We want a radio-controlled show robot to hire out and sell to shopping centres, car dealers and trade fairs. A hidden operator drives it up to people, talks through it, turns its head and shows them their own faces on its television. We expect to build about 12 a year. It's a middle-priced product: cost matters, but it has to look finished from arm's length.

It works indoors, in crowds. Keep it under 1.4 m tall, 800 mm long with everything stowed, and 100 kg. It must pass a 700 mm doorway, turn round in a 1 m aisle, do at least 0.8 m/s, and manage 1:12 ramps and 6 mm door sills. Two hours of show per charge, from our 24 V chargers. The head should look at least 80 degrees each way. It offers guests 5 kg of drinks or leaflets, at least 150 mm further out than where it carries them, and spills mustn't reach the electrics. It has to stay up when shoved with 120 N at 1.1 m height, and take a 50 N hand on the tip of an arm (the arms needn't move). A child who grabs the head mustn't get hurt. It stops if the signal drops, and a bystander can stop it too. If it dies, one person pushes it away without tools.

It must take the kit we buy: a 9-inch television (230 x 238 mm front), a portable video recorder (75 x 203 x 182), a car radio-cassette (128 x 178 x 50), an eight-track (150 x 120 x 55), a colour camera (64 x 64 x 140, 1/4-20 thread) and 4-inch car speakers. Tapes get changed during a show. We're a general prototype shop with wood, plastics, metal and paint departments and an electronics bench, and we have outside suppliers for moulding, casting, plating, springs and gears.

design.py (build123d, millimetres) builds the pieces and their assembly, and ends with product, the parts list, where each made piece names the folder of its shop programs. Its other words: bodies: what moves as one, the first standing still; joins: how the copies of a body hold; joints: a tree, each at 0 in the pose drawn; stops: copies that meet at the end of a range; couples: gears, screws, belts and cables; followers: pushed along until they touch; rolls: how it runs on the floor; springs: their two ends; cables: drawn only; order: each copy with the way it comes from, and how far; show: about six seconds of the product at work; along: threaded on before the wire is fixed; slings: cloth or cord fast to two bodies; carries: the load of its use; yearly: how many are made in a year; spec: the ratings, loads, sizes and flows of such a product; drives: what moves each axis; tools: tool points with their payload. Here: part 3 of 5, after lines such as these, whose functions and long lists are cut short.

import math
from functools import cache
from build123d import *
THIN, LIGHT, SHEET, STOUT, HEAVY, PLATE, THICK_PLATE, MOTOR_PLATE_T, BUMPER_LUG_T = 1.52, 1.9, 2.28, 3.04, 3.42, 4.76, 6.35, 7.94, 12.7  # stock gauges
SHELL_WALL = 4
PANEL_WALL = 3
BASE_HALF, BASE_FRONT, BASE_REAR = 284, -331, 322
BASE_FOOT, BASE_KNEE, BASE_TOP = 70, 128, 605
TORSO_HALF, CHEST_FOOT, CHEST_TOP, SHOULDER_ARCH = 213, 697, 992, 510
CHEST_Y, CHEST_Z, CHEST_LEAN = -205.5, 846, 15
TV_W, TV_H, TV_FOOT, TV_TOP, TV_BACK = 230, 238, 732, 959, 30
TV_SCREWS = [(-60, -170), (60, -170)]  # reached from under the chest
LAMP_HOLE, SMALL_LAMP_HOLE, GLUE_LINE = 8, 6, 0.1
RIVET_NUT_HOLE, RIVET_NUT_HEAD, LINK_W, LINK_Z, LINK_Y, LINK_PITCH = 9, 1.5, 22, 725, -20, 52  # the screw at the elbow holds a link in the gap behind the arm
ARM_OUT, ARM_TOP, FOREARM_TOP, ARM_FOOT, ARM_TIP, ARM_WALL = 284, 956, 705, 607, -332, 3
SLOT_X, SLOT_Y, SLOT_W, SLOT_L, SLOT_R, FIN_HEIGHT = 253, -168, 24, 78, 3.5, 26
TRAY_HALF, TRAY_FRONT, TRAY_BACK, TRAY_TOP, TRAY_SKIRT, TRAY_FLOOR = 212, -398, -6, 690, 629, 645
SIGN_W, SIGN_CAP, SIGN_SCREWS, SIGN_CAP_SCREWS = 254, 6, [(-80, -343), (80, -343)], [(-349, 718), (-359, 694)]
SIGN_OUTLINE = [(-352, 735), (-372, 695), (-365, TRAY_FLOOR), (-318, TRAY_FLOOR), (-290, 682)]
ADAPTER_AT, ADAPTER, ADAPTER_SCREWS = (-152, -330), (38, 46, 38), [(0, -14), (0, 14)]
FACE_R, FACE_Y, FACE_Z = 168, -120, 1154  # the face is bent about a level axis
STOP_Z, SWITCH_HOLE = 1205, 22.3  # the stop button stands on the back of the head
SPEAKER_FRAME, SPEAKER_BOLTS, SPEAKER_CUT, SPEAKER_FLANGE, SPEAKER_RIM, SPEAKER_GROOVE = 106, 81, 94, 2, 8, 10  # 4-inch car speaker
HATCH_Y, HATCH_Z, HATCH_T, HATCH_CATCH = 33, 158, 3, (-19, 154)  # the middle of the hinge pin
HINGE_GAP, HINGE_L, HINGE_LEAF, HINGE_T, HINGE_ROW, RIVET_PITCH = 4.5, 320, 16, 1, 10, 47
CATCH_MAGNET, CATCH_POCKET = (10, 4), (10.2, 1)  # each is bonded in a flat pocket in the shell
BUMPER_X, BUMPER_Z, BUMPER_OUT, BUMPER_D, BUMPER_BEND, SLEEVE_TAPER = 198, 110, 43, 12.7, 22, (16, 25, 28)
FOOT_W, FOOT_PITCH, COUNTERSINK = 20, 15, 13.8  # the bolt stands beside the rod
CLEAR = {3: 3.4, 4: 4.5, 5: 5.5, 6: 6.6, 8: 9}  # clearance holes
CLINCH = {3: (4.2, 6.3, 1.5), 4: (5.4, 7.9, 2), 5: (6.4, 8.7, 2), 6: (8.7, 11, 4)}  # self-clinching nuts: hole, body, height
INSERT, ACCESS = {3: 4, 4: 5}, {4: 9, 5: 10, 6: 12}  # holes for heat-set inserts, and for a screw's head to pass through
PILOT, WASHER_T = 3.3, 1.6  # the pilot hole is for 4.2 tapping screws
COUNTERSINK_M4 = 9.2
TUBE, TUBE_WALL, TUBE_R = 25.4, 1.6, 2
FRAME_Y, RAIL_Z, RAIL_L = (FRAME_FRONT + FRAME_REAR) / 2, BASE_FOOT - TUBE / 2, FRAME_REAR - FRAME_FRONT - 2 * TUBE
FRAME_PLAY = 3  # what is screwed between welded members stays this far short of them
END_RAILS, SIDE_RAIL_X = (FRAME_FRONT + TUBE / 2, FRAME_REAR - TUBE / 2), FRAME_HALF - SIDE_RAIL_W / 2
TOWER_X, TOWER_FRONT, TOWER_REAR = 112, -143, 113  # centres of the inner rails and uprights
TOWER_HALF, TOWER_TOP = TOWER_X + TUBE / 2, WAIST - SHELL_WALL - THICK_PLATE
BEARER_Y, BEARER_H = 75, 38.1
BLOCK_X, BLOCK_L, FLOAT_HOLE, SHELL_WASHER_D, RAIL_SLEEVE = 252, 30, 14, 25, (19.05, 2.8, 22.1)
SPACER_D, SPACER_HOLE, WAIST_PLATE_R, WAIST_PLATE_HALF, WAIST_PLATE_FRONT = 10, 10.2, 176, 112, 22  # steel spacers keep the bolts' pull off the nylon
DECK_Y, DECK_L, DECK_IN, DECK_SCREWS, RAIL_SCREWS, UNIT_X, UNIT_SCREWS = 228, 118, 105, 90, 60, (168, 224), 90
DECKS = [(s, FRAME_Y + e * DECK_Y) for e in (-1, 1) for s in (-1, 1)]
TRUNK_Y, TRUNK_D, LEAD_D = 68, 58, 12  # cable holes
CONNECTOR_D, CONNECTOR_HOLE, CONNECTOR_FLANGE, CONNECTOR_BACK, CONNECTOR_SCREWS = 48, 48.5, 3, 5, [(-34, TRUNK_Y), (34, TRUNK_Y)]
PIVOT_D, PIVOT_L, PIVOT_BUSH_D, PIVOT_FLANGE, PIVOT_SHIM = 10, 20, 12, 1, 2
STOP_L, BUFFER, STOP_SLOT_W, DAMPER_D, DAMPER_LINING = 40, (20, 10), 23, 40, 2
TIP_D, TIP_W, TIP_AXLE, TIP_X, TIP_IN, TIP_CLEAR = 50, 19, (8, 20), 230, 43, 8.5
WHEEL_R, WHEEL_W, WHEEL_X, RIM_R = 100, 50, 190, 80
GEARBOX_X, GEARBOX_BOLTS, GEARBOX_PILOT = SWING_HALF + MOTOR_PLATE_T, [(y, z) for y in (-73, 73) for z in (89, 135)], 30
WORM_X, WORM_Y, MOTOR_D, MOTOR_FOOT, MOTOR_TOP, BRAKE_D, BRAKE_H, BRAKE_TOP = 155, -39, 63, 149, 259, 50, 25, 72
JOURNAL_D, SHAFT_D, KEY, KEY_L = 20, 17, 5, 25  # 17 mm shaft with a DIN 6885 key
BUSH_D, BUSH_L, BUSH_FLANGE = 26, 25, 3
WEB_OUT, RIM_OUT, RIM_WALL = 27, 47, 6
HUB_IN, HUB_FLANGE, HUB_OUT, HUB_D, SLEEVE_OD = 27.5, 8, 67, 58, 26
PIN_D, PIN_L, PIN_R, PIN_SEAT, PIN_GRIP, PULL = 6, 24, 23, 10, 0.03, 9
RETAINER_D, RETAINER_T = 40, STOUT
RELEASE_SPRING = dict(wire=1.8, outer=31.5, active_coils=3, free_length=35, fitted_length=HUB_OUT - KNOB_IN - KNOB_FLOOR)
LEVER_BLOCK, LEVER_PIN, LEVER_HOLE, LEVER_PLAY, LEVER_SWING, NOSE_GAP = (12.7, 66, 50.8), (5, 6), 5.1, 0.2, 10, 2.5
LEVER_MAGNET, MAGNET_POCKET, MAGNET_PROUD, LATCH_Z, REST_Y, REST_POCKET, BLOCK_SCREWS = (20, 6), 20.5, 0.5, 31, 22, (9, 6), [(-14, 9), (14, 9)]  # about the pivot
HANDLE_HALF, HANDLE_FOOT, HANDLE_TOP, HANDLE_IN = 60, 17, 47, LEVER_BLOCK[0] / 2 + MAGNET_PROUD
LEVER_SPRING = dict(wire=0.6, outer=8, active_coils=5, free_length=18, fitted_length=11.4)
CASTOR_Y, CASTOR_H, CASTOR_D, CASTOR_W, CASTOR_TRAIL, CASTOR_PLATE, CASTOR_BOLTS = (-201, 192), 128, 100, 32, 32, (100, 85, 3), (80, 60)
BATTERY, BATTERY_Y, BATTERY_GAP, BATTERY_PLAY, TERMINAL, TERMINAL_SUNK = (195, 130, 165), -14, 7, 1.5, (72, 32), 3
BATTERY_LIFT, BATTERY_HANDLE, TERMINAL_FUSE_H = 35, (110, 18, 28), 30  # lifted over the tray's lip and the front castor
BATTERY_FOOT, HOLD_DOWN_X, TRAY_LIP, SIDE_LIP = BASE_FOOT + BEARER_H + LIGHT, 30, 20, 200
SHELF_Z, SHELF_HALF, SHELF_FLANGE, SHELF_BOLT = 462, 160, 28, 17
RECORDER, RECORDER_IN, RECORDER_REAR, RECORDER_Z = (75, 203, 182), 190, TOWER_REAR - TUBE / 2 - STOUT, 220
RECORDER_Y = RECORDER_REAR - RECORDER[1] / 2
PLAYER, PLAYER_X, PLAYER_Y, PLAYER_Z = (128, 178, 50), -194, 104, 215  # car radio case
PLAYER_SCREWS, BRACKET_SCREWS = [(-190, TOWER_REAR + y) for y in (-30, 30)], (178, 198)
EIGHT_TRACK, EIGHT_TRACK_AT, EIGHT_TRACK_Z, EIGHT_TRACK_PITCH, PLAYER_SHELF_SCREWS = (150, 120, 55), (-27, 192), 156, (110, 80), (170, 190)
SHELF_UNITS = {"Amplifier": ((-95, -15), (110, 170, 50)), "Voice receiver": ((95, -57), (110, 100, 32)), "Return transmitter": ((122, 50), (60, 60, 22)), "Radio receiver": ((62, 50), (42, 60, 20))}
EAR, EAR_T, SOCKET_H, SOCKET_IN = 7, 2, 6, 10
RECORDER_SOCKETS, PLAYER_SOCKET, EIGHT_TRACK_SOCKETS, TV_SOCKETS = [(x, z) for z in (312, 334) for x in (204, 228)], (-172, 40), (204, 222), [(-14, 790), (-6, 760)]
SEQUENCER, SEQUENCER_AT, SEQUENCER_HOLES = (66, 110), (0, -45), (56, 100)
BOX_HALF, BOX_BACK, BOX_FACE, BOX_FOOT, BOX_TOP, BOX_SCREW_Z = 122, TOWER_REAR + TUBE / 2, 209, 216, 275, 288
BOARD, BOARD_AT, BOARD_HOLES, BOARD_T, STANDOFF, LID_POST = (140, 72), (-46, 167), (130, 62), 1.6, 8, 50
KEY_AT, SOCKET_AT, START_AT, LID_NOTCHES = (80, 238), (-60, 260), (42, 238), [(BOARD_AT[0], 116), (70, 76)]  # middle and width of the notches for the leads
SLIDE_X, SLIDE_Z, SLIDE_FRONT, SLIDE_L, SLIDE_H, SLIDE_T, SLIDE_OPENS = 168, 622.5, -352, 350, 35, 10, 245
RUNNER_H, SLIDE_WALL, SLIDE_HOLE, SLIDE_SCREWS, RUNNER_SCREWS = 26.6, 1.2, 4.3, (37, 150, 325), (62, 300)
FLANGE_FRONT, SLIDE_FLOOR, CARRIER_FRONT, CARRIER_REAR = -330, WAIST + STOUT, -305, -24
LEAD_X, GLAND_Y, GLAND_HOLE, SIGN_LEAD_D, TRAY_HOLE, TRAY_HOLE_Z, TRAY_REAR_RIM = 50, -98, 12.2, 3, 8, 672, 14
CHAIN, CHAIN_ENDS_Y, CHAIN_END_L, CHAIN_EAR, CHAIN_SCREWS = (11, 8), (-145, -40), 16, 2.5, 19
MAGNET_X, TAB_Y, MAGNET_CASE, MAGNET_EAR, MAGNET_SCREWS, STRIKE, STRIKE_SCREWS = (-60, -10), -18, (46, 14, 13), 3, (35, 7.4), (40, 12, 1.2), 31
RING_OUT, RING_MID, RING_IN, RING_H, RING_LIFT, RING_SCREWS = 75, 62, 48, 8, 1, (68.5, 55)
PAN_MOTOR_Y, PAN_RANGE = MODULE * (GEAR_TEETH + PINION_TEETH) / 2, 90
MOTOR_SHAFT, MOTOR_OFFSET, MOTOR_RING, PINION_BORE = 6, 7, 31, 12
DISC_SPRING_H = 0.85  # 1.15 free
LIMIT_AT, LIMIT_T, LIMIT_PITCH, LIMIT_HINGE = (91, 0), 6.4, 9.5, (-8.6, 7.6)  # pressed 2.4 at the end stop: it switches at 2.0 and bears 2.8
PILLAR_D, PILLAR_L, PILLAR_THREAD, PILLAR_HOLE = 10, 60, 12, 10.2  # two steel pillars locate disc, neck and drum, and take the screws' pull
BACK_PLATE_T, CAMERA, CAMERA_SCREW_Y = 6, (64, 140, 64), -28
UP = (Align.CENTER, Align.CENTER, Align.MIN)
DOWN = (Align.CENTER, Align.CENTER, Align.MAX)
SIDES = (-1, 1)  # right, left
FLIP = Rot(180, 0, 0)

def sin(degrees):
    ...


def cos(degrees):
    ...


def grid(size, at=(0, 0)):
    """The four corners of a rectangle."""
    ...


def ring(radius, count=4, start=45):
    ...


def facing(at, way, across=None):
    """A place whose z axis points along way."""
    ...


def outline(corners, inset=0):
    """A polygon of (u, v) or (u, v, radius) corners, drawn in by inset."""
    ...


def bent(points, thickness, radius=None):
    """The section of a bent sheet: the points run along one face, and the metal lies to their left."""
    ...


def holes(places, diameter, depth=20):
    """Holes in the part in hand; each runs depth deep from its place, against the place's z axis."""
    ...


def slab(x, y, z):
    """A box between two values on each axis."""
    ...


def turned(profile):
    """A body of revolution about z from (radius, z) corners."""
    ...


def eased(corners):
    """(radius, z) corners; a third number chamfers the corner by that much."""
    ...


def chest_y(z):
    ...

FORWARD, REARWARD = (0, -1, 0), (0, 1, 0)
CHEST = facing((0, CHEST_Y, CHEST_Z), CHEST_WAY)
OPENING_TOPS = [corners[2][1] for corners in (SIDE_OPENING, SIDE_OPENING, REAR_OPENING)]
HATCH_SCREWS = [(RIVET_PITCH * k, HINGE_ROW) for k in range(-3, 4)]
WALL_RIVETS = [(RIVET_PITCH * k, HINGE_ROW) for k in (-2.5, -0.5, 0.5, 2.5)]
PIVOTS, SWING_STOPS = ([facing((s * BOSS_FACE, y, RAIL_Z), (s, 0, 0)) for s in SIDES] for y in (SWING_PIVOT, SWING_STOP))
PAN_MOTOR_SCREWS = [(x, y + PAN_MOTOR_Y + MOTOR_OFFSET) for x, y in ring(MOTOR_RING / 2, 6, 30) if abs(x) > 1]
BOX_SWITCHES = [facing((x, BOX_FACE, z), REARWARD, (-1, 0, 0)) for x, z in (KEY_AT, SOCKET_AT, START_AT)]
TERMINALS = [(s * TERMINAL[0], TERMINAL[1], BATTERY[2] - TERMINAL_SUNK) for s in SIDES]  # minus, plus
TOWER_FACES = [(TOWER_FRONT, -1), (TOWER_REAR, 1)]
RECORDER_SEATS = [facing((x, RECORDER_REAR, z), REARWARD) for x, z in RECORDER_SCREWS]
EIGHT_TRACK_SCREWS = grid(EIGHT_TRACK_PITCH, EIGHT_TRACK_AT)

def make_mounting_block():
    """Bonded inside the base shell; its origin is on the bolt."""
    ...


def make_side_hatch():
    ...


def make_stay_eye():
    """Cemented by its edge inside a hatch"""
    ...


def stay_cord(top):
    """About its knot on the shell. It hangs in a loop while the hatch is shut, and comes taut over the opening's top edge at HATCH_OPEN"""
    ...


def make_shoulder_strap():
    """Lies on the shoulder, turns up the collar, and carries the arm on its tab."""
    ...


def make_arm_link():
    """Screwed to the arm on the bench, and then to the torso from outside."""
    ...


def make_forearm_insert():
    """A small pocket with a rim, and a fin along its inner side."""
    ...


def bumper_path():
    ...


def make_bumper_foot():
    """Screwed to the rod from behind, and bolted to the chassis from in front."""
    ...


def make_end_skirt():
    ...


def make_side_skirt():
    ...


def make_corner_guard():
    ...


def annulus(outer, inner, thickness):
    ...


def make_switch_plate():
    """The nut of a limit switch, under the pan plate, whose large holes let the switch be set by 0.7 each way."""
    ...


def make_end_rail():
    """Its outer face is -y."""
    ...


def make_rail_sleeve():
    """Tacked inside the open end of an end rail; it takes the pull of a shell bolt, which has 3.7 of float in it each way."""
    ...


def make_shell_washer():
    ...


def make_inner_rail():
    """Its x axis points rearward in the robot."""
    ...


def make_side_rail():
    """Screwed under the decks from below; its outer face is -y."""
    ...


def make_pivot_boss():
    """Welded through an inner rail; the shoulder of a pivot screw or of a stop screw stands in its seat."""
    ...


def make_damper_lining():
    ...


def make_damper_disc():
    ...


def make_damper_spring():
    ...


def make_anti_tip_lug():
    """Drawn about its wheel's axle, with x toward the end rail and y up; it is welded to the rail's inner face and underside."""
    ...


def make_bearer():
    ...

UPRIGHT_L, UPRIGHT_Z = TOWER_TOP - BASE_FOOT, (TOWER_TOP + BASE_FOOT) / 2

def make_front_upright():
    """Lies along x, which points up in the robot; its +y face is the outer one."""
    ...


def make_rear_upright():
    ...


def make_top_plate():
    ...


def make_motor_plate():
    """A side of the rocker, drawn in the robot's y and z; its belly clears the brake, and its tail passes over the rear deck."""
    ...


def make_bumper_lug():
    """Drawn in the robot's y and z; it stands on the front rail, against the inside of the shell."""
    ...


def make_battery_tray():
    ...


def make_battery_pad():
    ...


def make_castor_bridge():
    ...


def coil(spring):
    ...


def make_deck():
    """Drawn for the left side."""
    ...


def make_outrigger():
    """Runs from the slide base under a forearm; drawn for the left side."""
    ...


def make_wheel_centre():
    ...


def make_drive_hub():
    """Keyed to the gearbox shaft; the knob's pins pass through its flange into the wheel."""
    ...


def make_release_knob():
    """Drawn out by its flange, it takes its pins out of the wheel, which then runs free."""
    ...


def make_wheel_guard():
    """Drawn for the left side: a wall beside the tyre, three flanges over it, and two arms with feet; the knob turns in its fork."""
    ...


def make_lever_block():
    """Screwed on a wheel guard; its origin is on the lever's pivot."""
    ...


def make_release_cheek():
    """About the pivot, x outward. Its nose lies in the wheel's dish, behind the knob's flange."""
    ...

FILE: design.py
def make_release_handle():
    """Joins the two cheeks; a finger hooks behind either end."""
    with BuildPart() as handle:
        with BuildSketch():
            with Locations((0, (HANDLE_FOOT + HANDLE_TOP) / 2)):
                RectangleRounded(2 * HANDLE_HALF, HANDLE_TOP - HANDLE_FOOT, 6)
            with Locations((REST_Y, LATCH_Z + 1)):
                SlotOverall(7.5, CLEAR[4], rotation=90, mode=Mode.SUBTRACT)
        extrude(amount=STOUT)
    return handle.part


def make_lever_spring():
    return coil(LEVER_SPRING)


def make_release_spring():
    return coil(RELEASE_SPRING)


def make_hub_retainer():
    return annulus(RETAINER_D, CLEAR[6], RETAINER_T)


# ---------------------------------------------------------------- master control box and boards
def make_control_box():
    corner, top = 2 * SHEET + 1, BOX_SCREW_Z + 9  # the corners stay open
    with BuildPart() as box:
        with BuildSketch(Plane.YZ):
            add(bent([(BOX_BACK, top), (BOX_BACK, BOX_FOOT), (BOX_FACE, BOX_FOOT), (BOX_FACE, BOX_TOP)], SHEET))
        extrude(amount=BOX_HALF - corner, both=True)
        add(slab((-BOX_HALF, BOX_HALF), (BOX_BACK, BOX_BACK + SHEET), (BOX_TOP + 3, top)))  # ears for its screws
        with BuildSketch(Plane.XZ.offset(corner - BOX_FACE)):
            add(bent([(-BOX_HALF, BOX_TOP), (-BOX_HALF, BOX_FOOT), (BOX_HALF, BOX_FOOT), (BOX_HALF, BOX_TOP)], SHEET))
        extrude(amount=BOX_FACE - BOX_BACK - 2 * corner)
        holes(BOX_SWITCHES[:1], SWITCH_HOLE, 3)
        holes(BOX_SWITCHES[1:], 16.2, 3)
        holes([facing((s * TOWER_X, BOX_BACK, BOX_SCREW_Z), FORWARD) for s in SIDES], CLEAR[4], 3)
        holes([(x, y, BOX_FOOT + SHEET) for x, y in grid(BOARD_HOLES, BOARD_AT)], CLINCH[3][0], 3)
    return box.part


LID_Z, LID_T = BOX_FOOT + STANDOFF + BOARD_T + LID_POST, 3


def make_control_box_lid():
    """Clear, so that the lamp beside each fuse shows."""
    with BuildPart() as lid:
        with BuildSketch():
            add(outline([(-BOX_HALF, BOX_BACK + 3, 3), (BOX_HALF, BOX_BACK + 3, 3), (BOX_HALF, BOX_FACE, 3), (-BOX_HALF, BOX_FACE, 3)]))
            for middle, width in LID_NOTCHES:
                with Locations((middle, BOX_BACK + 3)):
                    RectangleRounded(width, 36, 4, mode=Mode.SUBTRACT)
            with Locations(*grid(BOARD_HOLES, BOARD_AT)):
                Circle(CLEAR[3] / 2, mode=Mode.SUBTRACT)
        extrude(amount=LID_T)
    return lid.part


def circuit_board(size, pitch):
    with BuildPart() as board:
        with BuildSketch():
            Rectangle(*size)
            with Locations(*grid(pitch)):
                Circle(1.6, mode=Mode.SUBTRACT)
        extrude(amount=BOARD_T)
    return board.part


def make_control_board():
    return circuit_board(BOARD, BOARD_HOLES)


def make_sequencer_board():
    return circuit_board(SEQUENCER, SEQUENCER_HOLES)


# ---------------------------------------------------------------- standard parts
HEADS = {"socket": {4: (7, 4), 5: (8.5, 5), 6: (10, 6), 6.35: (9.5, 4), 8: (13, 8)}, "button": {3: (5.7, 1.65), 4: (7.6, 2.2), 5: (9.5, 2.75), 6: (10.5, 3.3), 8: (14, 4.4)},
         "pan": {2: (4, 1.6), 2.9: (5.6, 2.4), 3: (5.6, 2.4), 4: (8, 3.1), 4.2: (8, 3.5)}, "wafer": {4: (8, 1.5)}}


@cache
def screw(head, d, length):
    across, high = HEADS[head][d]
    with BuildPart() as part:
        Cylinder(across / 2, high, align=UP)
        fillet(part.edges().sort_by(Axis.Z)[-1], high * (0.1 if head == "socket" else 0.6))
        with BuildSketch(Plane.XY.offset(high)):
            if head == "pan":
                Rectangle(0.9 * d, 0.2 * d)
                Rectangle(0.2 * d, 0.9 * d)
            else:
                RegularPolygon(d * (0.4 if head == "socket" else 0.32), 6, major_radius=False)
        extrude(amount=-0.55 * high, mode=Mode.SUBTRACT)
        Cylinder(d / 2, length, align=DOWN)
    return part.part


def countersunk_screw(d, length):
    with BuildPart() as part:
        add(turned([(0, 0), (1.12 * d, 0), (d / 2, -0.62 * d), (d / 2, -length), (0, -length)]))
        with BuildSketch():
            RegularPolygon(d / 3, 6, major_radius=False)
        extrude(amount=-0.4 * d, mode=Mode.SUBTRACT)
    return part.part


@cache
def nut(d, flats, high):
    with BuildPart() as part:
        with BuildSketch():
            RegularPolygon(flats / 2, 6, major_radius=False)
            Circle(d / 2, mode=Mode.SUBTRACT)
        extrude(amount=high)
    return part.part


def hexagon_bolt(d, length, flats, high):
    with BuildPart() as part:
        with BuildSketch():
            RegularPolygon(flats / 2, 6, major_radius=False)
        extrude(amount=high)
        Cylinder(d / 2, length, align=DOWN)
    return part.part


def make_wing_nut():
    with BuildPart() as part:
        add(turned([(3, 0), (6, 0), (4.8, 7.8), (3, 7.8)]))
        with BuildSketch(Plane.XZ):
            for s in SIDES:
                add(outline([(s * 4.5, 2), (s * 15, 10), (s * 15, 13.8), (s * 10.2, 15.6), (s * 4.5, 7.8)]))
        extrude(amount=1.2, both=True)
    return part.part


def clinch_nut(d):
    hole, body, high = CLINCH[d]
    return turned([(d / 2, -0.9), (hole / 2, -0.9), (hole / 2, 0), (body / 2, 0), (body / 2, high), (d / 2, high)])


def brass_insert(d):
    return turned([(d / 2, -4), (INSERT[d] / 2, -4), (INSERT[d] / 2, 0), (d / 2, 0)])


def grommet(hole, bore, flange, sheet):
    """Pushed in from above until its lip springs out under the sheet, which lies under z = 0."""
    r, lip = hole / 2, hole / 2 + 0.6
    return turned([(bore / 2, 2, 0.4), (flange / 2, 2, 0.8), (flange / 2, 0), (r, 0), (r, -sheet), (lip, -sheet), (r - 0.5, -sheet - 2), (bore / 2, -sheet - 2, 0.4)])


def pin(d, length, lead):
    return turned(eased([(0, 0), (d / 2, 0, lead), (d / 2, length, lead), (0, length)]))


def puck(d, high):
    return turned([(0, 0), (d / 2, 0), (d / 2, high), (0, high)])


def rivet(grip):
    return turned([(0, 1.8), (2.6, 1.2, 1.1), (2.6, 0), (1.5, 0), (1.5, -grip), (2.6, -grip), (2.6, -grip - 1.2, 1.1), (0, -grip - 1.8)])


def make_set_screw():
    return turned([(0, -6), (1.15, -6), (1.5, -5.6), (1.5, 0), (0, 0)])


def rivet_nut(length):
    # M6, set in a moulding's wall; the collar that folds out behind the wall is left off
    return turned([(3.6, RIVET_NUT_HEAD), (6.5, RIVET_NUT_HEAD), (6.5, 0), (RIVET_NUT_HOLE / 2, 0), (RIVET_NUT_HOLE / 2, -length), (3, -length), (3, 6.5 - length), (3.6, 6.5 - length)])


def shoulder_screw(d, length, thread_d, thread_l, head, high):
    """ISO 7379; the shoulder's end lies on z = 0."""
    with BuildPart() as part:
        add(turned(eased([(0, -thread_l), (thread_d / 2, -thread_l), (thread_d / 2, 0), (d / 2, 0, 0.05 * d), (d / 2, length), (head / 2, length), (head / 2, length + high), (0, length + high)])))
        with BuildSketch(Plane.XY.offset(length + high)):
            RegularPolygon(d / 4, 6, major_radius=False)
        extrude(amount=-0.6 * high, mode=Mode.SUBTRACT)
    return part.part


def make_pivot_bush():
    """Its flange stands on z = 0."""
    bore, body = PIVOT_D / 2 + 0.025, PIVOT_BUSH_D / 2 + 0.02
    return turned([(bore, PIVOT_FLANGE), (9, PIVOT_FLANGE), (9, 0), (body, 0), (body, -8), (bore, -8)])


def make_thumb_screw():
    return turned([(0, -10), (2, -10), (2, 0), (4, 0), (4, 6), (8, 6, 0.5), (8, 9.5, 0.5), (0, 9.5)])


def make_neck_pillar():
    with BuildPart() as pillar:
        add(pin(PILLAR_D, PILLAR_L, 0.5))
        holes([FLIP, Pos(0, 0, PILLAR_L)], 5, PILLAR_THREAD)
    return pillar.part


def make_lid_post():
    with BuildPart() as post:
        with BuildSketch():
            RegularPolygon(2.75, 6, major_radius=False)
        extrude(amount=LID_POST)
        Cylinder(1.5, 6, align=DOWN)
        holes([(0, 0, LID_POST)], 3, 8)
    return post.part


def make_disc_spring():
    return turned([(10, 0), (10, 0.5), (5.1, DISC_SPRING_H), (5.1, DISC_SPRING_H - 0.5)])


KEY_SEAT = facing((SHAFT_D / 2 - 3, 0, HUB_IN + 4 + KEY_L / 2), (1, 0, 0), (0, 0, 1))


def make_key():
    with BuildPart() as key:
        with BuildSketch():
            SlotOverall(KEY_L, KEY)
        extrude(amount=KEY)
        chamfer(key.faces().sort_by(Axis.Z)[0].edges() + key.faces().sort_by(Axis.Z)[-1].edges(), 0.3)
    return key.part


def make_wheel_bush():
    return turned([(JOURNAL_D / 2 + 0.03, 0), (16, 0), (16, BUSH_FLANGE), (BUSH_D / 2 + 0.02, BUSH_FLANGE), (BUSH_D / 2 + 0.02, BUSH_L), (JOURNAL_D / 2 + 0.03, BUSH_L)])


def make_tray_magnet():
    """Its poles face -y, on y = 0."""
    long, deep, high = MAGNET_CASE
    with BuildPart() as catch:
        with BuildSketch():
            with Locations((0, MAGNET_SCREWS[1])):
                RectangleRounded(long, deep - 0.8, 3)
                with Locations(*[(s * MAGNET_SCREWS[0] / 2, 0) for s in SIDES]):
                    SlotOverall(6, 3.5, rotation=90, mode=Mode.SUBTRACT)
        extrude(amount=MAGNET_EAR)
        add(slab((-12, 12), (0.8, deep), (0, high)))
        with Locations(*[(0, 0.5, high / 2 + s * 3.75) for s in SIDES]):
            Box(20, 1, 1.5)  # poles
    return catch.part


def make_tray_strike():
    with BuildPart() as strike:
        with BuildSketch():
            RectangleRounded(*STRIKE[:2], 2)
            with Locations(*[(s * STRIKE_SCREWS / 2, 0) for s in SIDES]):
                Circle(CLEAR[3] / 2, mode=Mode.SUBTRACT)
        extrude(amount=STRIKE[2])
    return strike.part


# ---------------------------------------------------------------- bought units
def make_tyre():
    """Drawn with its free bore, which is stretched over the rim; a lip on each side keeps it there."""
    bore, lip = 0.975 * RIM_R, RIM_R - 4
    return turned([(lip, 0), (WHEEL_R, 0, 9), (WHEEL_R, WHEEL_W, 9), (lip, WHEEL_W), (lip, RIM_OUT), (bore, RIM_OUT), (bore, BUSH_FLANGE), (lip, BUSH_FLANGE)])


GEARBOX_FACE, GEARBOX_FLANGE = WHEEL_X - 10, 10


def make_left_gearmotor():
    """A wheelchair drive: upright motor, worm box and mounting flange; the brake sits on the worm's lower end."""
    with BuildPart() as motor:
        with BuildSketch(Plane.YZ.offset(GEARBOX_X)):
            add(outline([(-84, 78, 8), (-30, 56, 20), (30, 56, 20), (84, 78, 8), (84, 146, 10), (-84, 146, 10)]))
            with Locations(*GEARBOX_BOLTS):
                Circle(CLEAR[8] / 2, mode=Mode.SUBTRACT)
        extrude(amount=GEARBOX_FLANGE)
        with Locations(facing((GEARBOX_X, 0, WHEEL_R), (1, 0, 0))):
            Cylinder(42, GEARBOX_FACE - GEARBOX_X - 5, align=UP)
            Cylinder(24, GEARBOX_FACE - GEARBOX_X, align=UP)
            Cylinder(GEARBOX_PILOT / 2, 2, align=DOWN)
        add(Pos(WORM_X, WORM_Y) * turned([(0, BRAKE_TOP - BRAKE_H), (BRAKE_D / 2, BRAKE_TOP - BRAKE_H, 3), (BRAKE_D / 2, BRAKE_TOP), (17, BRAKE_TOP), (17, MOTOR_FOOT), (MOTOR_D / 2 + 1, MOTOR_FOOT, 2), (MOTOR_D / 2 + 1, MOTOR_FOOT + 8),
                                          (MOTOR_D / 2, MOTOR_FOOT + 8), (MOTOR_D / 2, MOTOR_TOP - 22), (MOTOR_D / 2 + 1, MOTOR_TOP - 22), (MOTOR_D / 2 + 1, MOTOR_TOP, 5), (0, MOTOR_TOP)]))
        with Locations(facing((WORM_X, WORM_Y, MOTOR_TOP - 15), FORWARD)):
            Cylinder(5.5, MOTOR_D + 4)  # brush caps
        holes([facing((GEARBOX_FACE, 0, WHEEL_R), (1, 0, 0))], 25.1, 40)
    return motor.part


def make_right_gearmotor():
    with BuildPart() as motor:
        add(mirror(make_left_gearmotor(), Plane.YZ, mode=Mode.PRIVATE))
    return motor.part


def make_gearmotor_shaft():
    back, end = GEARBOX_FACE - WHEEL_X - 39.9, HUB_OUT - 0.5
    with BuildPart() as shaft:
        add(turned([(0, back), (12.5, back), (12.5, -0.2), (JOURNAL_D / 2, -0.2), (JOURNAL_D / 2, HUB_IN), (SHAFT_D / 2 - 0.015, HUB_IN), (SHAFT_D / 2 - 0.015, end - 0.8), (SHAFT_D / 2 - 0.8, end), (0, end)]))
        with BuildSketch(Plane(KEY_SEAT)):
            SlotOverall(KEY_L, KEY)
        extrude(amount=KEY, mode=Mode.SUBTRACT)
        holes([(0, 0, end)], 6, 11)
    return shaft.part


CASTOR_CROWN, CASTOR_AXLE = -13, CASTOR_D / 2 - CASTOR_H


def make_castor_plate():
    with BuildPart() as plate:
        with BuildSketch():
            RectangleRounded(*CASTOR_PLATE[:2], 7.5)
            with Locations(*grid(CASTOR_BOLTS)):
                Circle(CLEAR[8] / 2, mode=Mode.SUBTRACT)
        extrude(amount=-CASTOR_PLATE[2])
        add(turned([(0, -3), (23, -3), (29, -7.9), (6, -7.9), (6, -15.7), (9, -15.7), (6, -18.7), (0, -18.7)]))  # upper race and king pin
    return plate.part


def make_castor_fork():
    """The wheel trails toward +y."""
    with BuildPart() as fork:
        with BuildSketch(Plane.XZ):
            add(bent([(24.5, -100), (24.5, CASTOR_CROWN), (-24.5, CASTOR_CROWN), (-24.5, -100)], 2.5, 3.75))
        extrude(amount=CASTOR_D, both=True)
        with BuildSketch(Plane.YZ):
            add(outline([(-32, CASTOR_CROWN), (-32, CASTOR_CROWN - 10), (CASTOR_TRAIL + 4, CASTOR_AXLE - 22, 13), (CASTOR_TRAIL + 16, CASTOR_AXLE - 2, 13), (32, CASTOR_CROWN)]))
        extrude(amount=CASTOR_D, both=True, mode=Mode.INTERSECT)
        add(turned([(0, CASTOR_CROWN), (32, CASTOR_CROWN), (29, CASTOR_CROWN + 5), (0, CASTOR_CROWN + 5)]))  # lower race
        holes([(0, 0, CASTOR_CROWN + 5)], 12.2, 10)
        with Locations(facing((0, CASTOR_TRAIL, CASTOR_AXLE), (1, 0, 0))):
            Cylinder(5, 50)
        for s in SIDES:
            with BuildSketch(Plane(facing((s * 24.5, CASTOR_TRAIL, CASTOR_AXLE), (s, 0, 0)))):
                RegularPolygon(8, 6, major_radius=False)
            extrude(amount=6.5)
    return fork.part


def make_castor_wheel():
    half = [(5.1, 21.8), (11, 21.8), (11, 6.5), (33, 6.5), (35, CASTOR_W / 2), (CASTOR_D / 2, CASTOR_W / 2, 5)]
    return turned(half + [(r, -z, *rest) for r, z, *rest in half[::-1]])


def make_anti_tip_wheel():
    bore = TIP_AXLE[0] / 2 + 0.1
    return turned([(bore, 0), (8, 0), (8, 5), (18, 5), (18, 0), (TIP_D / 2, 0, 4), (TIP_D / 2, TIP_W, 4), (18, TIP_W), (18, TIP_W - 5), (8, TIP_W - 5), (8, TIP_W), (bore, TIP_W)])


def make_battery():
    """Its terminals lie below its top; it is carried by its handle."""
    long, wide, high = BATTERY_HANDLE
    with BuildPart() as battery:
        Box(*BATTERY, align=UP)
        fillet(battery.edges(), 4)
        with Locations(*[(x, y, BATTERY[2] - 10) for x, y, _ in TERMINALS]):
            Cylinder(16, 10, align=UP, mode=Mode.SUBTRACT)
            Cylinder(8, 10 - TERMINAL_SUNK, align=UP)
        holes(TERMINALS, 6, 10)
        with BuildSketch(Plane.XZ.offset(wide / 2)):
            with Locations((0, BATTERY[2])):
                add(bent([(long / 2, 0), (long / 2, high), (-long / 2, high), (-long / 2, 0)], 4))
        extrude(amount=wide / 2, both=True)
    return battery.part


def make_terminal_fuse():
    """Screwed on a plus terminal, under an insulating boot."""
    return turned([(0, -8), (3, -8), (3, 0), (8, 0), (8, 4), (15, 4), (15, TERMINAL_FUSE_H, 5), (0, TERMINAL_FUSE_H)])


def unit(size, screws, fins=0, sockets=True):
    """A cased unit on a foot plate with screw holes; a row of keyed sockets stands on its +y end."""
    with BuildPart() as case:
        Box(*size, align=UP)
        fillet(case.edges().filter_by(Axis.Z), 3)
        with BuildSketch():
            RectangleRounded(size[0] - 8, 2 * screws[0][1] + 12, 3)
            with Locations(*screws):
                Circle(CLEAR[4] / 2, mode=Mode.SUBTRACT)
        extrude(amount=EAR_T)
        if fins:
            with BuildSketch(Plane.XY.offset(size[2])):
                with GridLocations(8, 0, int(size[0] / 8) - 1, 1):
                    Rectangle(5, size[1])
            extrude(amount=-fins, mode=Mode.SUBTRACT)
        if sockets:
            with Locations((0, size[1] / 2 - SOCKET_IN, size[2] - fins)):
                Box(size[0] - 10, 12, fins + SOCKET_H, align=UP)
    return case.part


DECK_UNIT = (96, 74, 46)
PAIR = [(0, e * UNIT_SCREWS / 2) for e in (1, -1)]


def make_deck_unit():
    """The case of a motor controller or of the converter."""
    return unit(DECK_UNIT, grid((UNIT_X[1] - UNIT_X[0], UNIT_SCREWS))[::-1], 14)


def covered_unit(size, wells):
    """Its studs lie under a cover, each in a well that only the lead enters."""
    top = size[2] + STUD_H + WELL
    with BuildPart() as case:
        add(unit(size, PAIR, sockets=False))
        Box(size[0] - 6, size[1] - 6, top, align=UP)
        holes([(0, y, top) for y in wells], 8, WELL)
    return case.part


CONTACTOR, CONTACTOR_WELLS, FUSE_BLOCK, FUSE_WELLS, STUD_H, WELL = (50, 70, 52), (-18, 18), (30, 72, 26), (-24, 24, -8, 8), 10, 6


def make_contactor():
    return covered_unit(CONTACTOR, CONTACTOR_WELLS)


def make_main_fuse():
    return covered_unit(FUSE_BLOCK, FUSE_WELLS)


def shelf_unit(name, fins=0):
    size = SHELF_UNITS[name][1]
    return unit(size, [(0, e * (size[1] / 2 + EAR)) for e in (1, -1)], fins)


def make_video_recorder():
    """It stands on its end, with its cassette door and keys in the left opening; drawn in its place."""
    with BuildPart() as recorder:
        with Locations((RECORDER_IN + RECORDER[0] / 2, RECORDER_Y, RECORDER_Z)):
            Box(*RECORDER, align=UP)
        fillet(recorder.edges(), 4)
        with BuildSketch(Plane.YZ.offset(RECORDER_IN + RECORDER[0])):  # cassette door, and the well of the keys
            with Locations((RECORDER_Y - 38, RECORDER_Z + 45)):
                Rectangle(104, 70)
            with Locations((RECORDER_Y + 50, RECORDER_Z + 45)):
                Rectangle(52, 70)
                with GridLocations(24, 21, 2, 3):
                    Rectangle(18, 15, mode=Mode.SUBTRACT)
        extrude(amount=-3, mode=Mode.SUBTRACT)
        holes([facing((x, RECORDER_REAR, z), REARWARD) for x, z in RECORDER_SOCKETS], 14, SOCKET_H)
        holes(RECORDER_SEATS, 4, 8)
    return recorder.part


def make_radio_cassette():
    """It faces the right hatch; drawn in its place."""
    with BuildPart() as case:
        with Locations((PLAYER_X, PLAYER_Y, PLAYER_Z)):
            Box(*PLAYER, align=UP)
        with Locations(facing((PLAYER_X - PLAYER[0] / 2, PLAYER_Y, PLAYER_Z + PLAYER[2] / 2), (-1, 0, 0))):
            Box(70, 14, 30, mode=Mode.SUBTRACT)
            with Locations((-62, 0), (62, 0)):
                Cylinder(10, 9, align=UP)
        with Locations((*PLAYER_SOCKET, PLAYER_Z + PLAYER[2])):
            Box(12, 24, SOCKET_H, align=UP)
        holes([Pos(x, y, PLAYER_Z) * FLIP for x, y in PLAYER_SCREWS], 4, 8)
    return case.part


EIGHT_TRACK_BACK, EIGHT_TRACK_SOCKET_Z = EIGHT_TRACK_AT[0] - EIGHT_TRACK[0] / 2, EIGHT_TRACK_Z + 25


def make_eight_track_player():
    """Its slot faces left, where 140 are free for the cartridge; drawn in its place."""
    with BuildPart() as case:
        with Locations((*EIGHT_TRACK_AT, EIGHT_TRACK_Z)):
            Box(*EIGHT_TRACK, align=UP)
        with Locations(facing((EIGHT_TRACK_BACK + EIGHT_TRACK[0], EIGHT_TRACK_AT[1], EIGHT_TRACK_Z + 37), (1, 0, 0))):
            Box(104, 24, 30, mode=Mode.SUBTRACT)
            with Locations((-35, -25), (35, -25)):
                Cylinder(7, 9, align=UP)
        holes([facing((EIGHT_TRACK_BACK, y, EIGHT_TRACK_SOCKET_Z), (-1, 0, 0)) for y in EIGHT_TRACK_SOCKETS], 14, SOCKET_H)
        holes([Pos(x, y, EIGHT_TRACK_Z) * FLIP for x, y in EIGHT_TRACK_SCREWS], 4, 8)
    return case.part


def panel_switch(thread, front, back):
    """A threaded body for a panel hole, with its head before z = 0 and its contacts behind."""
    return turned([(0, -back), (thread / 2 - 1, -back), (thread / 2 - 1, -13), (thread / 2, -13), (thread / 2, 0), *front])


def make_stop_button():
    return panel_switch(22, [(14.75, 0), (14.75, 11), (9, 11), (9, 20), (15, 20), (15, 36, 9), (0, 36)], 47)


def make_key_switch():
    with BuildPart() as switch:
        add(panel_switch(22, [(15, 0), (15, 9, 1.5), (0, 9)], 45))
        with BuildSketch(Plane.YZ):
            add(outline([(-4, 8), (4, 8), (4, 18), (12, 18, 4), (12, 38, 7), (-12, 38, 7), (-12, 18, 4), (-4, 18)]))
        extrude(amount=1, both=True)
    return switch.part


def make_charging_socket():
    return panel_switch(16, [(9.5, 0), (9.5, 2.5), (8, 2.5), (8, 10), (6.5, 10), (6.5, 2), (0, 2)], 18)


def make_start_button():
    return panel_switch(16, [(9, 0), (9, 2, 0.8), (6, 2), (6, 4.5, 0.8), (0, 4.5)], 27)


def connector_half(socket):
    """Its flange lies on z = 0, and its leads leave at the top. The plug's nose finds the socket's mouth, and a key clocks it."""
    reach, r = THICK_PLATE + SHELL_WALL - 0.5, CONNECTOR_D / 2
    mouth = [(r - 2.6, -reach, 1.5), (r - 2.6, 8 - reach), (0, 8 - reach)] if socket else [(r - 3, -reach), (r - 3, -reach - 8, 1.5), (0, -reach - 8)]
    with BuildPart() as half:
        with BuildSketch():
            Circle(r + 4)
            SlotCenterToCenter(2 * CONNECTOR_SCREWS[1][0], 12)
            with Locations(*[(x, 0) for x, _ in CONNECTOR_SCREWS]):
                Circle(CLEAR[3] / 2, mode=Mode.SUBTRACT)
        extrude(amount=CONNECTOR_FLANGE)
        add(turned(eased([(0, CONNECTOR_BACK), (r, CONNECTOR_BACK), (r, -reach, 0.5), *mouth])))
        with Locations((r - 3, 0, -reach)):
            if socket:
                Box(3, 3, 8, align=UP)
            else:
                Box(4, 3.6, 8, align=DOWN, mode=Mode.SUBTRACT)
    return half.part


def make_chain_end():
    """An end bracket of the energy chain; the sign's lead is tied fast in it."""
    wide, high = CHAIN
    with BuildPart() as end:
        with BuildSketch():
            SlotCenterToCenter(CHAIN_SCREWS, 8)
            with Locations(*[(s * CHAIN_SCREWS / 2, 0) for s in SIDES]):
                Circle(CLEAR[3] / 2, mode=Mode.SUBTRACT)
        extrude(amount=CHAIN_EAR)
        Box(wide, CHAIN_END_L, high, align=UP)
        holes([facing((0, CHAIN_END_L / 2, high / 2), REARWARD)], SIGN_LEAD_D + 0.2, CHAIN_END_L)
    return end.part


def make_cable_gland():
    """Its seal lies on z = 0."""
    with BuildPart() as gland:
        add(turned([(0, -9), (6, -9), (6, 0), (7.5, 0), (7.5, 18, 4), (0, 18)]))
        with BuildSketch(Plane.XY.offset(1), Plane.XY.offset(8)):
            RegularPolygon(7.5, 6, major_radius=False)
        extrude(amount=4)
        holes([(0, 0, 18)], SIGN_LEAD_D + 0.1, 27)
    return gland.part


def hinge_leaf(moving):
    """A piano hinge's leaf, shut; the pin is pinched in the fixed one."""
    roll = 20
    with BuildPart() as leaf:
        with BuildSketch(Plane.YZ):
            with Locations((0, HINGE_GAP / 2)):
                Circle(HINGE_GAP / 2)
            with Locations((0, (HINGE_GAP - HINGE_T) * moving)):
                Rectangle(HINGE_LEAF, HINGE_T, align=Align.MIN)
        extrude(amount=HINGE_L / 2, both=True)
        with Locations(*[(roll * (k + 0.5) - HINGE_L / 2, 0, HINGE_GAP / 2) for k in range(moving, HINGE_L // roll, 2)]):
            Box(roll + 0.2, HINGE_GAP + 0.4, HINGE_GAP + 1, mode=Mode.SUBTRACT)
        with Locations(facing((0, 0, HINGE_GAP / 2), (1, 0, 0))):
            Cylinder(1.25 + 0.03 * moving, HINGE_L, mode=Mode.SUBTRACT if moving else Mode.ADD)
        holes([(x, y, HINGE_GAP) for x, y in (HATCH_SCREWS if moving else WALL_RIVETS)], CLINCH[3][0] if moving else 3.1, HINGE_GAP)
    return leaf.part


def make_speaker():
    """Its bezel slopes from the rim to the edge; the screws lie in a groove across each corner."""
    with BuildPart() as frame:
        with BuildSketch():
            add(outline([(x * cos(a) - y * sin(a), x * sin(a) + y * cos(a), 3) for a in (0, 90, 180, 270) for x, y in ((SPEAKER_FRAME / 2, 0), (51, 39), (39, 51))]))
            with Locations(*grid((SPEAKER_BOLTS, SPEAKER_BOLTS))):
                Circle(CLEAR[4] / 2, mode=Mode.SUBTRACT)
        extrude(amount=SPEAKER_RIM)
        add(turned([(46, 0), (66, 0), (66, SPEAKER_FLANGE + 0.5), (50, SPEAKER_RIM - 1.5), (48.5, SPEAKER_RIM), (46, SPEAKER_RIM)]), mode=Mode.INTERSECT)
        with BuildSketch(Plane.XY.offset(SPEAKER_FLANGE)):
            with PolarLocations(62, 4, 45):
                RectangleRounded(20, SPEAKER_GROOVE, 1)
        extrude(amount=SPEAKER_RIM, mode=Mode.SUBTRACT)
        add(turned([(46, 1), (46.5, 1), (46.5, -5), (20, -22), (28, -22), (28, -36), (0, -36), (0, -20), (19, -20), (45, -4), (46, 0)]))  # basket and magnet
    return frame.part


def make_speaker_cone():
    return turned([(0, -20), (12, -20), (44, -2), (46, 1), (46, 3), (42, 7, 3), (38, 2), (16, -8), (10, -1, 14), (0, -1)])


def television_box():
    return slab((-TV_W / 2 + 1, TV_W / 2 - 1), (BASE_FRONT, TV_BACK + 20), (TV_FOOT, TV_TOP))


TV_FACE, TV_PANEL_T, TV_SCREEN, TV_SCREEN_V, TV_BEZEL, TV_BEZEL_V = -1, 6, (172, 130), 30, (212, 176), 22
TV_BOW, TV_CORNER_R = 6, 12


def television_window():
    """The outline of the picture tube, with its bowed sides."""
    u, v = (size / 2 - TV_BOW for size in TV_SCREEN)
    corners = [(x, y + TV_SCREEN_V) for x, y in ((-u, -v), (-u, v), (u, v), (u, -v))]
    with BuildSketch() as window:
        with BuildLine():
            for start, end in zip(corners, [*corners[1:], corners[0]]):
                SagittaArc(start, end, TV_BOW)
        make_face()
        fillet(window.vertices(), TV_CORNER_R)
    return window.sketch


def television_blacks():
    """Where the black case shows through the bright front."""
    with BuildSketch() as blacks:
        with Locations((0, TV_BEZEL_V)):
            RectangleRounded(*TV_BEZEL, 3)
        with Locations((45, -74)):
            Rectangle(122, 10)
        with Locations((-60, -92)):
            with GridLocations(5.4, 0, 15, 1):
                Rectangle(2.4, 44)
    return blacks.sketch

def make_television():
    with BuildPart() as case:
        with BuildSketch(Plane.YZ):
            front = lambda z: chest_y(z) + (TV_PANEL_T - TV_FACE) / cos(CHEST_LEAN)
            add(outline([(front(TV_FOOT), TV_FOOT), (TV_BACK, TV_FOOT), (TV_BACK, 880, 12), (-100, TV_TOP, 12), (front(TV_TOP), TV_TOP)]))
        extrude(amount=TV_W / 2 - 1, both=True)
        with BuildSketch(Plane.XY.offset(TV_FOOT)):
            add(outline([(-TV_W / 2 + 2, BASE_FRONT), (TV_W / 2 - 2, BASE_FRONT), (TV_W / 2 - 2, -90), (80, TV_BACK, 10), (-80, TV_BACK, 10), (-TV_W / 2 + 2, -90)]))
        extrude(amount=TV_H, mode=Mode.INTERSECT)
        holes([Pos(x, y, TV_FOOT) * FLIP for x, y in TV_SCREWS], 4, 10)
        holes([facing((x, TV_BACK, z), REARWARD) for x, z in TV_SOCKETS], 14, SOCKET_H)
        with BuildSketch(Plane(CHEST).offset(TV_FACE - TV_PANEL_T)):
            add(television_blacks())
        extrude(amount=TV_PANEL_T - 1)
        with BuildSketch(Plane(CHEST).offset(TV_FACE)):
            add(television_window())
        extrude(amount=-16, mode=Mode.SUBTRACT)
        with Locations(CHEST * Pos(92, -96, TV_FACE - TV_PANEL_T)):
            Cylinder(7.5, TV_PANEL_T + 3, align=UP)  # tuning knob, with its grip
            Box(4, 14, TV_PANEL_T + 8, align=UP)
    return case.part


def make_television_screen():
    bulge = 520
    with BuildPart() as screen:
        with BuildSketch(Plane(CHEST).offset(TV_FACE - 16)):
            add(television_window())
        extrude(amount=18)
        with Locations(CHEST * Pos(0, TV_SCREEN_V, TV_FACE - bulge)):
            Sphere(bulge, rotation=(90, 0, 0), mode=Mode.INTERSECT)
    return screen.part


def make_television_front():
    with BuildPart() as front:
        with BuildSketch(Plane(CHEST).offset(TV_FACE)):
            RectangleRounded(TV_W - 2, TV_H - 2, SLOT_R + 1)
            add(television_blacks(), mode=Mode.SUBTRACT)
            with Locations((92, -96)):
                Circle(7.5, mode=Mode.SUBTRACT)
        extrude(amount=-TV_PANEL_T)
        add(television_box(), mode=Mode.INTERSECT)
        with Locations(CHEST * Pos(52, -94, TV_FACE)):
            Box(40, 15, 8, mode=Mode.SUBTRACT)
        with BuildSketch(Plane(CHEST * facing((52, -94, TV_FACE - 4), (0, 1, 0), (-1, 0, 0)))):  # thumbwheel
            with BuildLine():
                Line((-17, 0), (17, 0))
                SagittaArc((-17, 0), (17, 0), 7)
            make_face()
        extrude(amount=5.5, both=True)
        with Locations(*[CHEST * Pos(u, -95, TV_FACE) for u in (-10, 2, 14)]):
            Box(7, 14, 4, mode=Mode.SUBTRACT)  # switches, each in its well
            Box(4, 8, 8)
    return front.part


def make_sign():
    top, foot = (Vector(0, *corner) for corner in SIGN_OUTLINE[:2])
    window = facing((top + foot) / 2, Vector(1, 0, 0).cross(top - foot))
    with BuildPart() as sign:
        with BuildSketch(Plane.YZ):
            add(outline([(*corner, 2) for corner in SIGN_OUTLINE]))
        extrude(amount=SIGN_W / 2, both=True)
        with BuildSketch(Plane(window)):
            with GridLocations(66, 0, 3, 1):
                Rectangle(63, 26)
        extrude(amount=-1.5, mode=Mode.SUBTRACT)
        for s in SIDES:  # the seams of the end caps, and their screws
            with BuildSketch(Plane.YZ.offset(s * (SIGN_W / 2 - SIGN_CAP))):
                add(outline(SIGN_OUTLINE))
                add(outline([(*corner, 2) for corner in SIGN_OUTLINE], 0.8), mode=Mode.SUBTRACT)
            extrude(amount=0.4, both=True, mode=Mode.SUBTRACT)
            with Locations(*[facing((s * SIGN_W / 2, y, z), (s, 0, 0)) for y, z in SIGN_CAP_SCREWS]):
                Cone(2.4, 1.6, 1.2, align=UP)
        holes([Pos(x, y, TRAY_FLOOR) * FLIP for x, y in SIGN_SCREWS], 4, 9)
    return sign.part


def make_sign_supply():
    with BuildPart() as supply:
        Box(*ADAPTER, align=UP)
        fillet(supply.edges().filter_by(Axis.Z), 3)
        with Locations((0, -ADAPTER[1] / 2, ADAPTER[2] - 12)):
            with GridLocations(6, 0, 5, 1):
                Box(2.5, 5, 24, mode=Mode.SUBTRACT)
        holes([Pos(x, y) * FLIP for x, y in ADAPTER_SCREWS], 4, 9)
    return supply.part


def lamp(hole, grip):
    """A light-emitting diode in its panel holder, which is larger than its hole by grip."""
    r, body = hole / 2, (hole + grip) / 2
    return turned([(0, -9), (r - 0.3, -9), (body, -8), (body, GLUE_LINE), (r + 1.1, GLUE_LINE), (r + 0.7, 1), (0.62 * r, 1), (0.62 * r, 1 + 0.7 * r, 0.55 * r), (0, 1 + 0.7 * r)])


def make_bumper_sleeve():
    """It tapers to the rod in each bend."""
    path = bumper_path()
    bend, middle = path.edges().filter_by(GeomType.CIRCLE).sort_by(Axis.X)[0], path.edges().sort_by(SortBy.LENGTH)[-1]
    taper = bend.trim(0.4, 1)
    with BuildPart() as sleeve:
        for place, d in zip((0, 0.5, 1), SLEEVE_TAPER):
            with BuildSketch(Plane(taper @ place, (0, 0, 1), taper % place)):
                Circle(d / 2)
        sweep(path=taper, multisection=True)
        mirror(about=Plane.YZ)
        with Locations(facing(middle @ 0.5, (1, 0, 0))):
            Cylinder(SLEEVE_TAPER[-1] / 2, middle.length)
        with BuildSketch(Plane(path @ 0, z_dir=path % 0)):
            Circle(BUMPER_D / 2)
        sweep(path=path, mode=Mode.SUBTRACT)
    return sleeve.part


def slide_rail(moving):
    """A rail of a ball slide along x, its back on z = 0 or z = SLIDE_T; the other rail's screws are driven through its large holes."""
    half, back, lip, way = (RUNNER_H / 2, SLIDE_T, 2, -1) if moving else (SLIDE_H / 2, 0, SLIDE_T - 1, 1)
    own, other = (RUNNER_SCREWS, SLIDE_SCREWS)[::-way]
    with BuildPart() as rail:
        with BuildSketch(Plane.YZ):
            add(bent([(-way * half, lip), (-way * half, back), (way * half, back), (way * half, lip)], SLIDE_WALL))
            if not moving:
                with Locations(*[(s * (RUNNER_H / 2 + 1.65), 5.5) for s in SIDES]):
                    Circle(1.6)  # the rows of balls
        extrude(amount=SLIDE_L / 2, both=True)
        holes([(SLIDE_L / 2 - y, 0, SLIDE_T) for y in own], SLIDE_HOLE)
        holes([(SLIDE_L / 2 - y, 0, SLIDE_T) for y in other], ACCESS[4])
        with Locations(*[(x - SLIDE_L / 2, 7, back + way * 3.5) for x in ([3] if moving else [1, SLIDE_OPENS + 5])]):
            Box(2, 3, 6)  # end stops
    return rail.part


def make_turntable_outer():
    with BuildPart() as outer:
        add(turned([(RING_MID, 0), (RING_OUT, 0), (RING_OUT, RING_H), (RING_MID, RING_H), (RING_MID, 6), (RING_MID + 1.5, 4.5), (RING_MID, 3)]))
        holes([(x, y, RING_H) for x, y in ring(RING_SCREWS[0])], 4, RING_H)
    return outer.part


def make_turntable_inner():
    top, edge = RING_LIFT + RING_H, RING_MID - 0.06
    with BuildPart() as inner:
        add(turned([(RING_IN, RING_LIFT), (edge, RING_LIFT), (edge, 3), (edge + 1.5, 4.5), (edge, 6), (edge, top), (RING_IN, top)]))
        holes([(x, y, top) for x, y in ring(RING_SCREWS[1])], 4, RING_H)
    return inner.part


def make_pan_motor():
    with BuildPart() as motor:
        add(Pos(0, MOTOR_OFFSET) * turned([(0, 0), (18.5, 0), (18.5, -26.5), (17.25, -26.5), (17.25, -57.3, 2), (5, -57.3), (5, -59.8), (0, -59.8)]))
        Cylinder(6, 6, align=UP)
        holes([(0, 0, 6)], MOTOR_SHAFT + 0.06, 12)
        holes([(x, y - PAN_MOTOR_Y, 0) for x, y in PAN_MOTOR_SCREWS], 3, 3.5)
        with Locations(*[(s * 11, MOTOR_OFFSET, -57.3) for s in SIDES]):
            Box(0.5, 3, 6, align=DOWN)  # terminals
    return motor.part


def make_pan_motor_shaft():
    with BuildPart() as shaft:
        add(turned([(0, -5.9), (MOTOR_SHAFT / 2 - 0.01, -5.9), (MOTOR_SHAFT / 2 - 0.01, 20.5), (MOTOR_SHAFT / 2 - 0.5, 21), (0, 21)]))
        add(slab((-3, 3), (2.5, 4), (9, 22)), mode=Mode.SUBTRACT)
    return shaft.part


def make_limit_switch():
    with BuildPart() as case:
        with BuildSketch():
            with Locations((0, 2.2)):
                Rectangle(19.8, 10.2)
            with Locations(*[(s * LIMIT_PITCH / 2, 0) for s in SIDES]):
                Circle(2.35 / 2, mode=Mode.SUBTRACT)
        extrude(amount=LIMIT_T / 2, both=True)
        with Locations(LIMIT_HINGE):
            Cylinder(0.65, 3.8, mode=Mode.SUBTRACT)
        with Locations(*[(x, -6.1) for x in (-8, 0.8, 8)]):
            Box(0.5, 6.4, 3.2)  # terminals
    return case.part


def make_limit_lever():
    with BuildPart() as lever:
        with Locations(Pos(*LIMIT_HINGE) * Rot(0, 0, 12.5)):
            Cylinder(0.6, 3.6)
            with Locations((8, 0)):
                Box(16, 0.3, 3.6)
            with Locations((16, 1.7)):
                Box(2, 3.4, 3.6)
            with Locations((16, 3.4)):
                Cylinder(2.4, 3)
    return lever.part


def make_camera():
    with BuildPart() as camera:
        Box(*CAMERA, align=UP)
        fillet(camera.edges().filter_by(Axis.Y), 5)
        holes([Pos(0, CAMERA_SCREW_Y) * FLIP], 6.35, 8)  # 1/4-20 tripod thread
        holes([FLIP], 14, 6)  # its socket lies on the pan axis
    return camera.part


def make_camera_lens():
    length = -FACE_Y - CAMERA[1] / 2
    return turned([(0, 0), (18, 0), (18, 20), (16, 22), (16, length - 10), (13.5, length - 10), (13.5, length), (12, length), (8, length - 12), (0, length - 10)])


# ---------------------------------------------------------------- assembly
# Of a pair, the first copy is the right or the front one.
CASTORS = [Pos(0, y, CASTOR_H) for y in CASTOR_Y]
CASTOR_SEATS = [place * Pos(*spot) for place in CASTORS for spot in grid(CASTOR_BOLTS)]
BLOCKS = [Pos(s * BLOCK_X, y, BASE_FOOT) * Rot(0, 0, turn) for y, turn in zip(END_RAILS, (0, 180)) for s in SIDES]
UNITS_X = sum(UNIT_X) / 2
UNIT_SEATS = [*[(s * x, y + e * UNIT_SCREWS / 2) for s, y in DECKS for x in UNIT_X for e in SIDES]]
SHELF_SEATS = [facing((s * TOWER_X, y, SHELF_Z - SHELF_BOLT), (0, e, 0)) for y, e in TOWER_FACES for s in SIDES]
LINKS = [facing((s * (TORSO_HALF + RIVET_NUT_HEAD), LINK_Y, LINK_Z), (s, 0, 0), FORWARD) for s in SIDES]
PINION = Pos(0, PAN_MOTOR_Y)
HATCH_TOP, CATCH_PROUD = HINGE_GAP + HATCH_T, CATCH_MAGNET[1] - CATCH_POCKET[1]

if __name__ == "__main__":
    end_rail, side_rail, inner_rail, bearer, motor_plate = make_end_rail(), make_side_rail(), make_inner_rail(), make_bearer(), make_motor_plate()
    front_upright, rear_upright, boss, pivot_bush, pivot_screw = make_front_upright(), make_rear_upright(), make_pivot_boss(), make_pivot_bush(), shoulder_screw(PIVOT_D, PIVOT_L, 8, 13, 16, 7)
    pivot_shim, swing_stop, buffer = annulus(16, PIVOT_D + 0.1, PIVOT_SHIM), shoulder_screw(PIVOT_D, STOP_L, 8, 13, 16, 7), annulus(BUFFER[0], PIVOT_D + 0.05, BUFFER[1])
    damper_lining, damper_disc, damper_spring = make_damper_lining(), make_damper_disc(), make_damper_spring()
    tip_lug, tip_wheel, tip_axle = make_anti_tip_lug(), make_anti_tip_wheel(), shoulder_screw(*TIP_AXLE, 6, 11, 13, 5.5)
    wheel_guard, guard_bolt, lever_spring = make_wheel_guard(), hexagon_bolt(5, 10, 8, 3.5), make_lever_spring()
    shelf_shim, thumb_screw, chain_end, chain_stud, panel_nut = annulus(15, 5.3, FRAME_PLAY), make_thumb_screw(), make_chain_end(), puck(3, 10), nut(16, 19, 3)
    deck, deck_unit, end_skirt, side_skirt, guard, block = make_deck(), make_deck_unit(), make_end_skirt(), make_side_skirt(), make_corner_guard(), make_mounting_block()
    shaft, key, bush, wheel, tyre, hub = make_gearmotor_shaft(), make_key(), make_wheel_bush(), make_wheel_centre(), make_tyre(), make_drive_hub()
    knob, drive_pin, release_spring, retainer = make_release_knob(), pin(PIN_D, PIN_L, 0.6), make_release_spring(), make_hub_retainer()
    lever_block, cheek, handle, lever_screw, lever_magnet = make_lever_block(), make_release_cheek(), make_release_handle(), shoulder_screw(*LEVER_PIN, 4, 8, 9, 4), puck(*LEVER_MAGNET)
    castor_plate, castor_fork, castor_wheel, gearmotor_bolt = make_castor_plate(), make_castor_fork(), make_castor_wheel(), hexagon_bolt(8, 20, 13, 5.3)
    battery, battery_pad, terminal_fuse, wing_nut, lid_post, standoff = make_battery(), make_battery_pad(), make_terminal_fuse(), make_wing_nut(), make_lid_post(), annulus(CLINCH[3][0], 3, STANDOFF)
    clinch, lock_nut, bumper_lug, stay_eye = {d: clinch_nut(d) for d in CLINCH}, nut(6, 10, 7), make_bumper_lug(), make_stay_eye()
    side_hatch, fixed_leaf, moving_leaf, wall_rivet = make_side_hatch(), hinge_leaf(False), hinge_leaf(True), rivet(HINGE_T + SHELL_WALL)
    magnet, keeper, speaker, cone, foot, washer = puck(*CATCH_MAGNET), puck(12, HINGE_GAP - CATCH_PROUD), make_speaker(), make_speaker_cone(), make_bumper_foot(), annulus(18, 6.4, WASHER_T)
    fixed_rail, moving_rail, strap, stud, insert = slide_rail(False), slide_rail(True), make_shoulder_strap(), puck(4, 12), make_forearm_insert()
    arm_nut, torso_nut, link, outrigger, shim = rivet_nut(11), rivet_nut(13.5), make_arm_link(), make_outrigger(), annulus(12, 6.1, ARM_FOOT - SLIDE_FLOOR - RIVET_NUT_HEAD)
    slide_spacer, waist_spacer, rail_sleeve, shell_washer = annulus(SPACER_D, 6.4, SHELL_WALL), annulus(SPACER_D, 6.4, 2 * SHELL_WALL), make_rail_sleeve(), make_shell_washer()
    side_stay, tray_magnet, strike, pillar = stay_cord(OPENING_TOPS[0]), make_tray_magnet(), make_tray_strike(), make_neck_pillar()
    flush_m4, flush_m6 = Pos(0, 0, 1.12 * 4 - COUNTERSINK_M4 / 2) * countersunk_screw(4, 25), Pos(0, 0, 1.12 * 6 - COUNTERSINK / 2) * countersunk_screw(6, 20)
    big_lamp, chest_lamp, small_lamp = lamp(LAMP_HOLE, 0.3), lamp(SMALL_LAMP_HOLE, 0.25), lamp(SMALL_LAMP_HOLE, -0.1)
    limit_switch, limit_lever, switch_plate = make_limit_switch(), make_limit_lever(), make_switch_plate()
    small_insert, large_insert, small_grommet = brass_insert(3), brass_insert(4), grommet(LEAD_D, 8, 16, PANEL_WALL)
    tapping, hold_down = screw("pan", 4.2, 13), turned([(0, -190), (3, -190), (3, 0), (0, 0)])
    assembly = Compound(children=[
        *[Pos(0, y, RAIL_Z) * Rot(0, 0, turn) * end_rail for y, turn in zip(END_RAILS, (0, 180))],  # End rail
        *[place * Pos(0, 0, TUBE_WALL - TUBE) * rail_sleeve for place in BLOCKS],  # Rail sleeve
        *[Pos(s * SIDE_RAIL_X, FRAME_Y, RAIL_Z) * Rot(0, 0, 90 * s) * side_rail for s in SIDES],  # Side rail
        *[Pos(s * TOWER_X, FRAME_Y, RAIL_Z) * Rot(0, 0, 90) * inner_rail for s in SIDES],  # Inner rail
        *[Pos(0, e * BEARER_Y, BASE_FOOT + BEARER_H / 2) * bearer for e in SIDES],  # Bearer
        *[place * boss for pair in zip(PIVOTS, SWING_STOPS) for place in pair],  # Pivot boss
        *[facing((s * TOWER_X, TOWER_FRONT, UPRIGHT_Z), (1, 0, 0), (0, 0, 1)) * front_upright for s in SIDES],  # Front upright
        *[facing((s * TOWER_X, TOWER_REAR, UPRIGHT_Z), (-1, 0, 0), (0, 0, 1)) * rear_upright for s in SIDES],  # Rear upright
        Pos(0, 0, TOWER_TOP) * make_top_plate(),  # Top plate-1
        Pos(0, BATTERY_Y, BASE_FOOT + BEARER_H) * make_battery_tray(),  # Battery tray-1
        *[Pos(s * HOLD_DOWN_X, BATTERY_Y, BASE_FOOT + BEARER_H) * FLIP * clinch[6] for s in SIDES],  # Battery nut
        Pos(0, CASTOR_Y[0]) * make_castor_bridge(),  # Castor bridge-1
        *[facing((s * (BUMPER_X + FOOT_PITCH), 0, 0), (1, 0, 0)) * bumper_lug for s in SIDES],  # Bumper lug
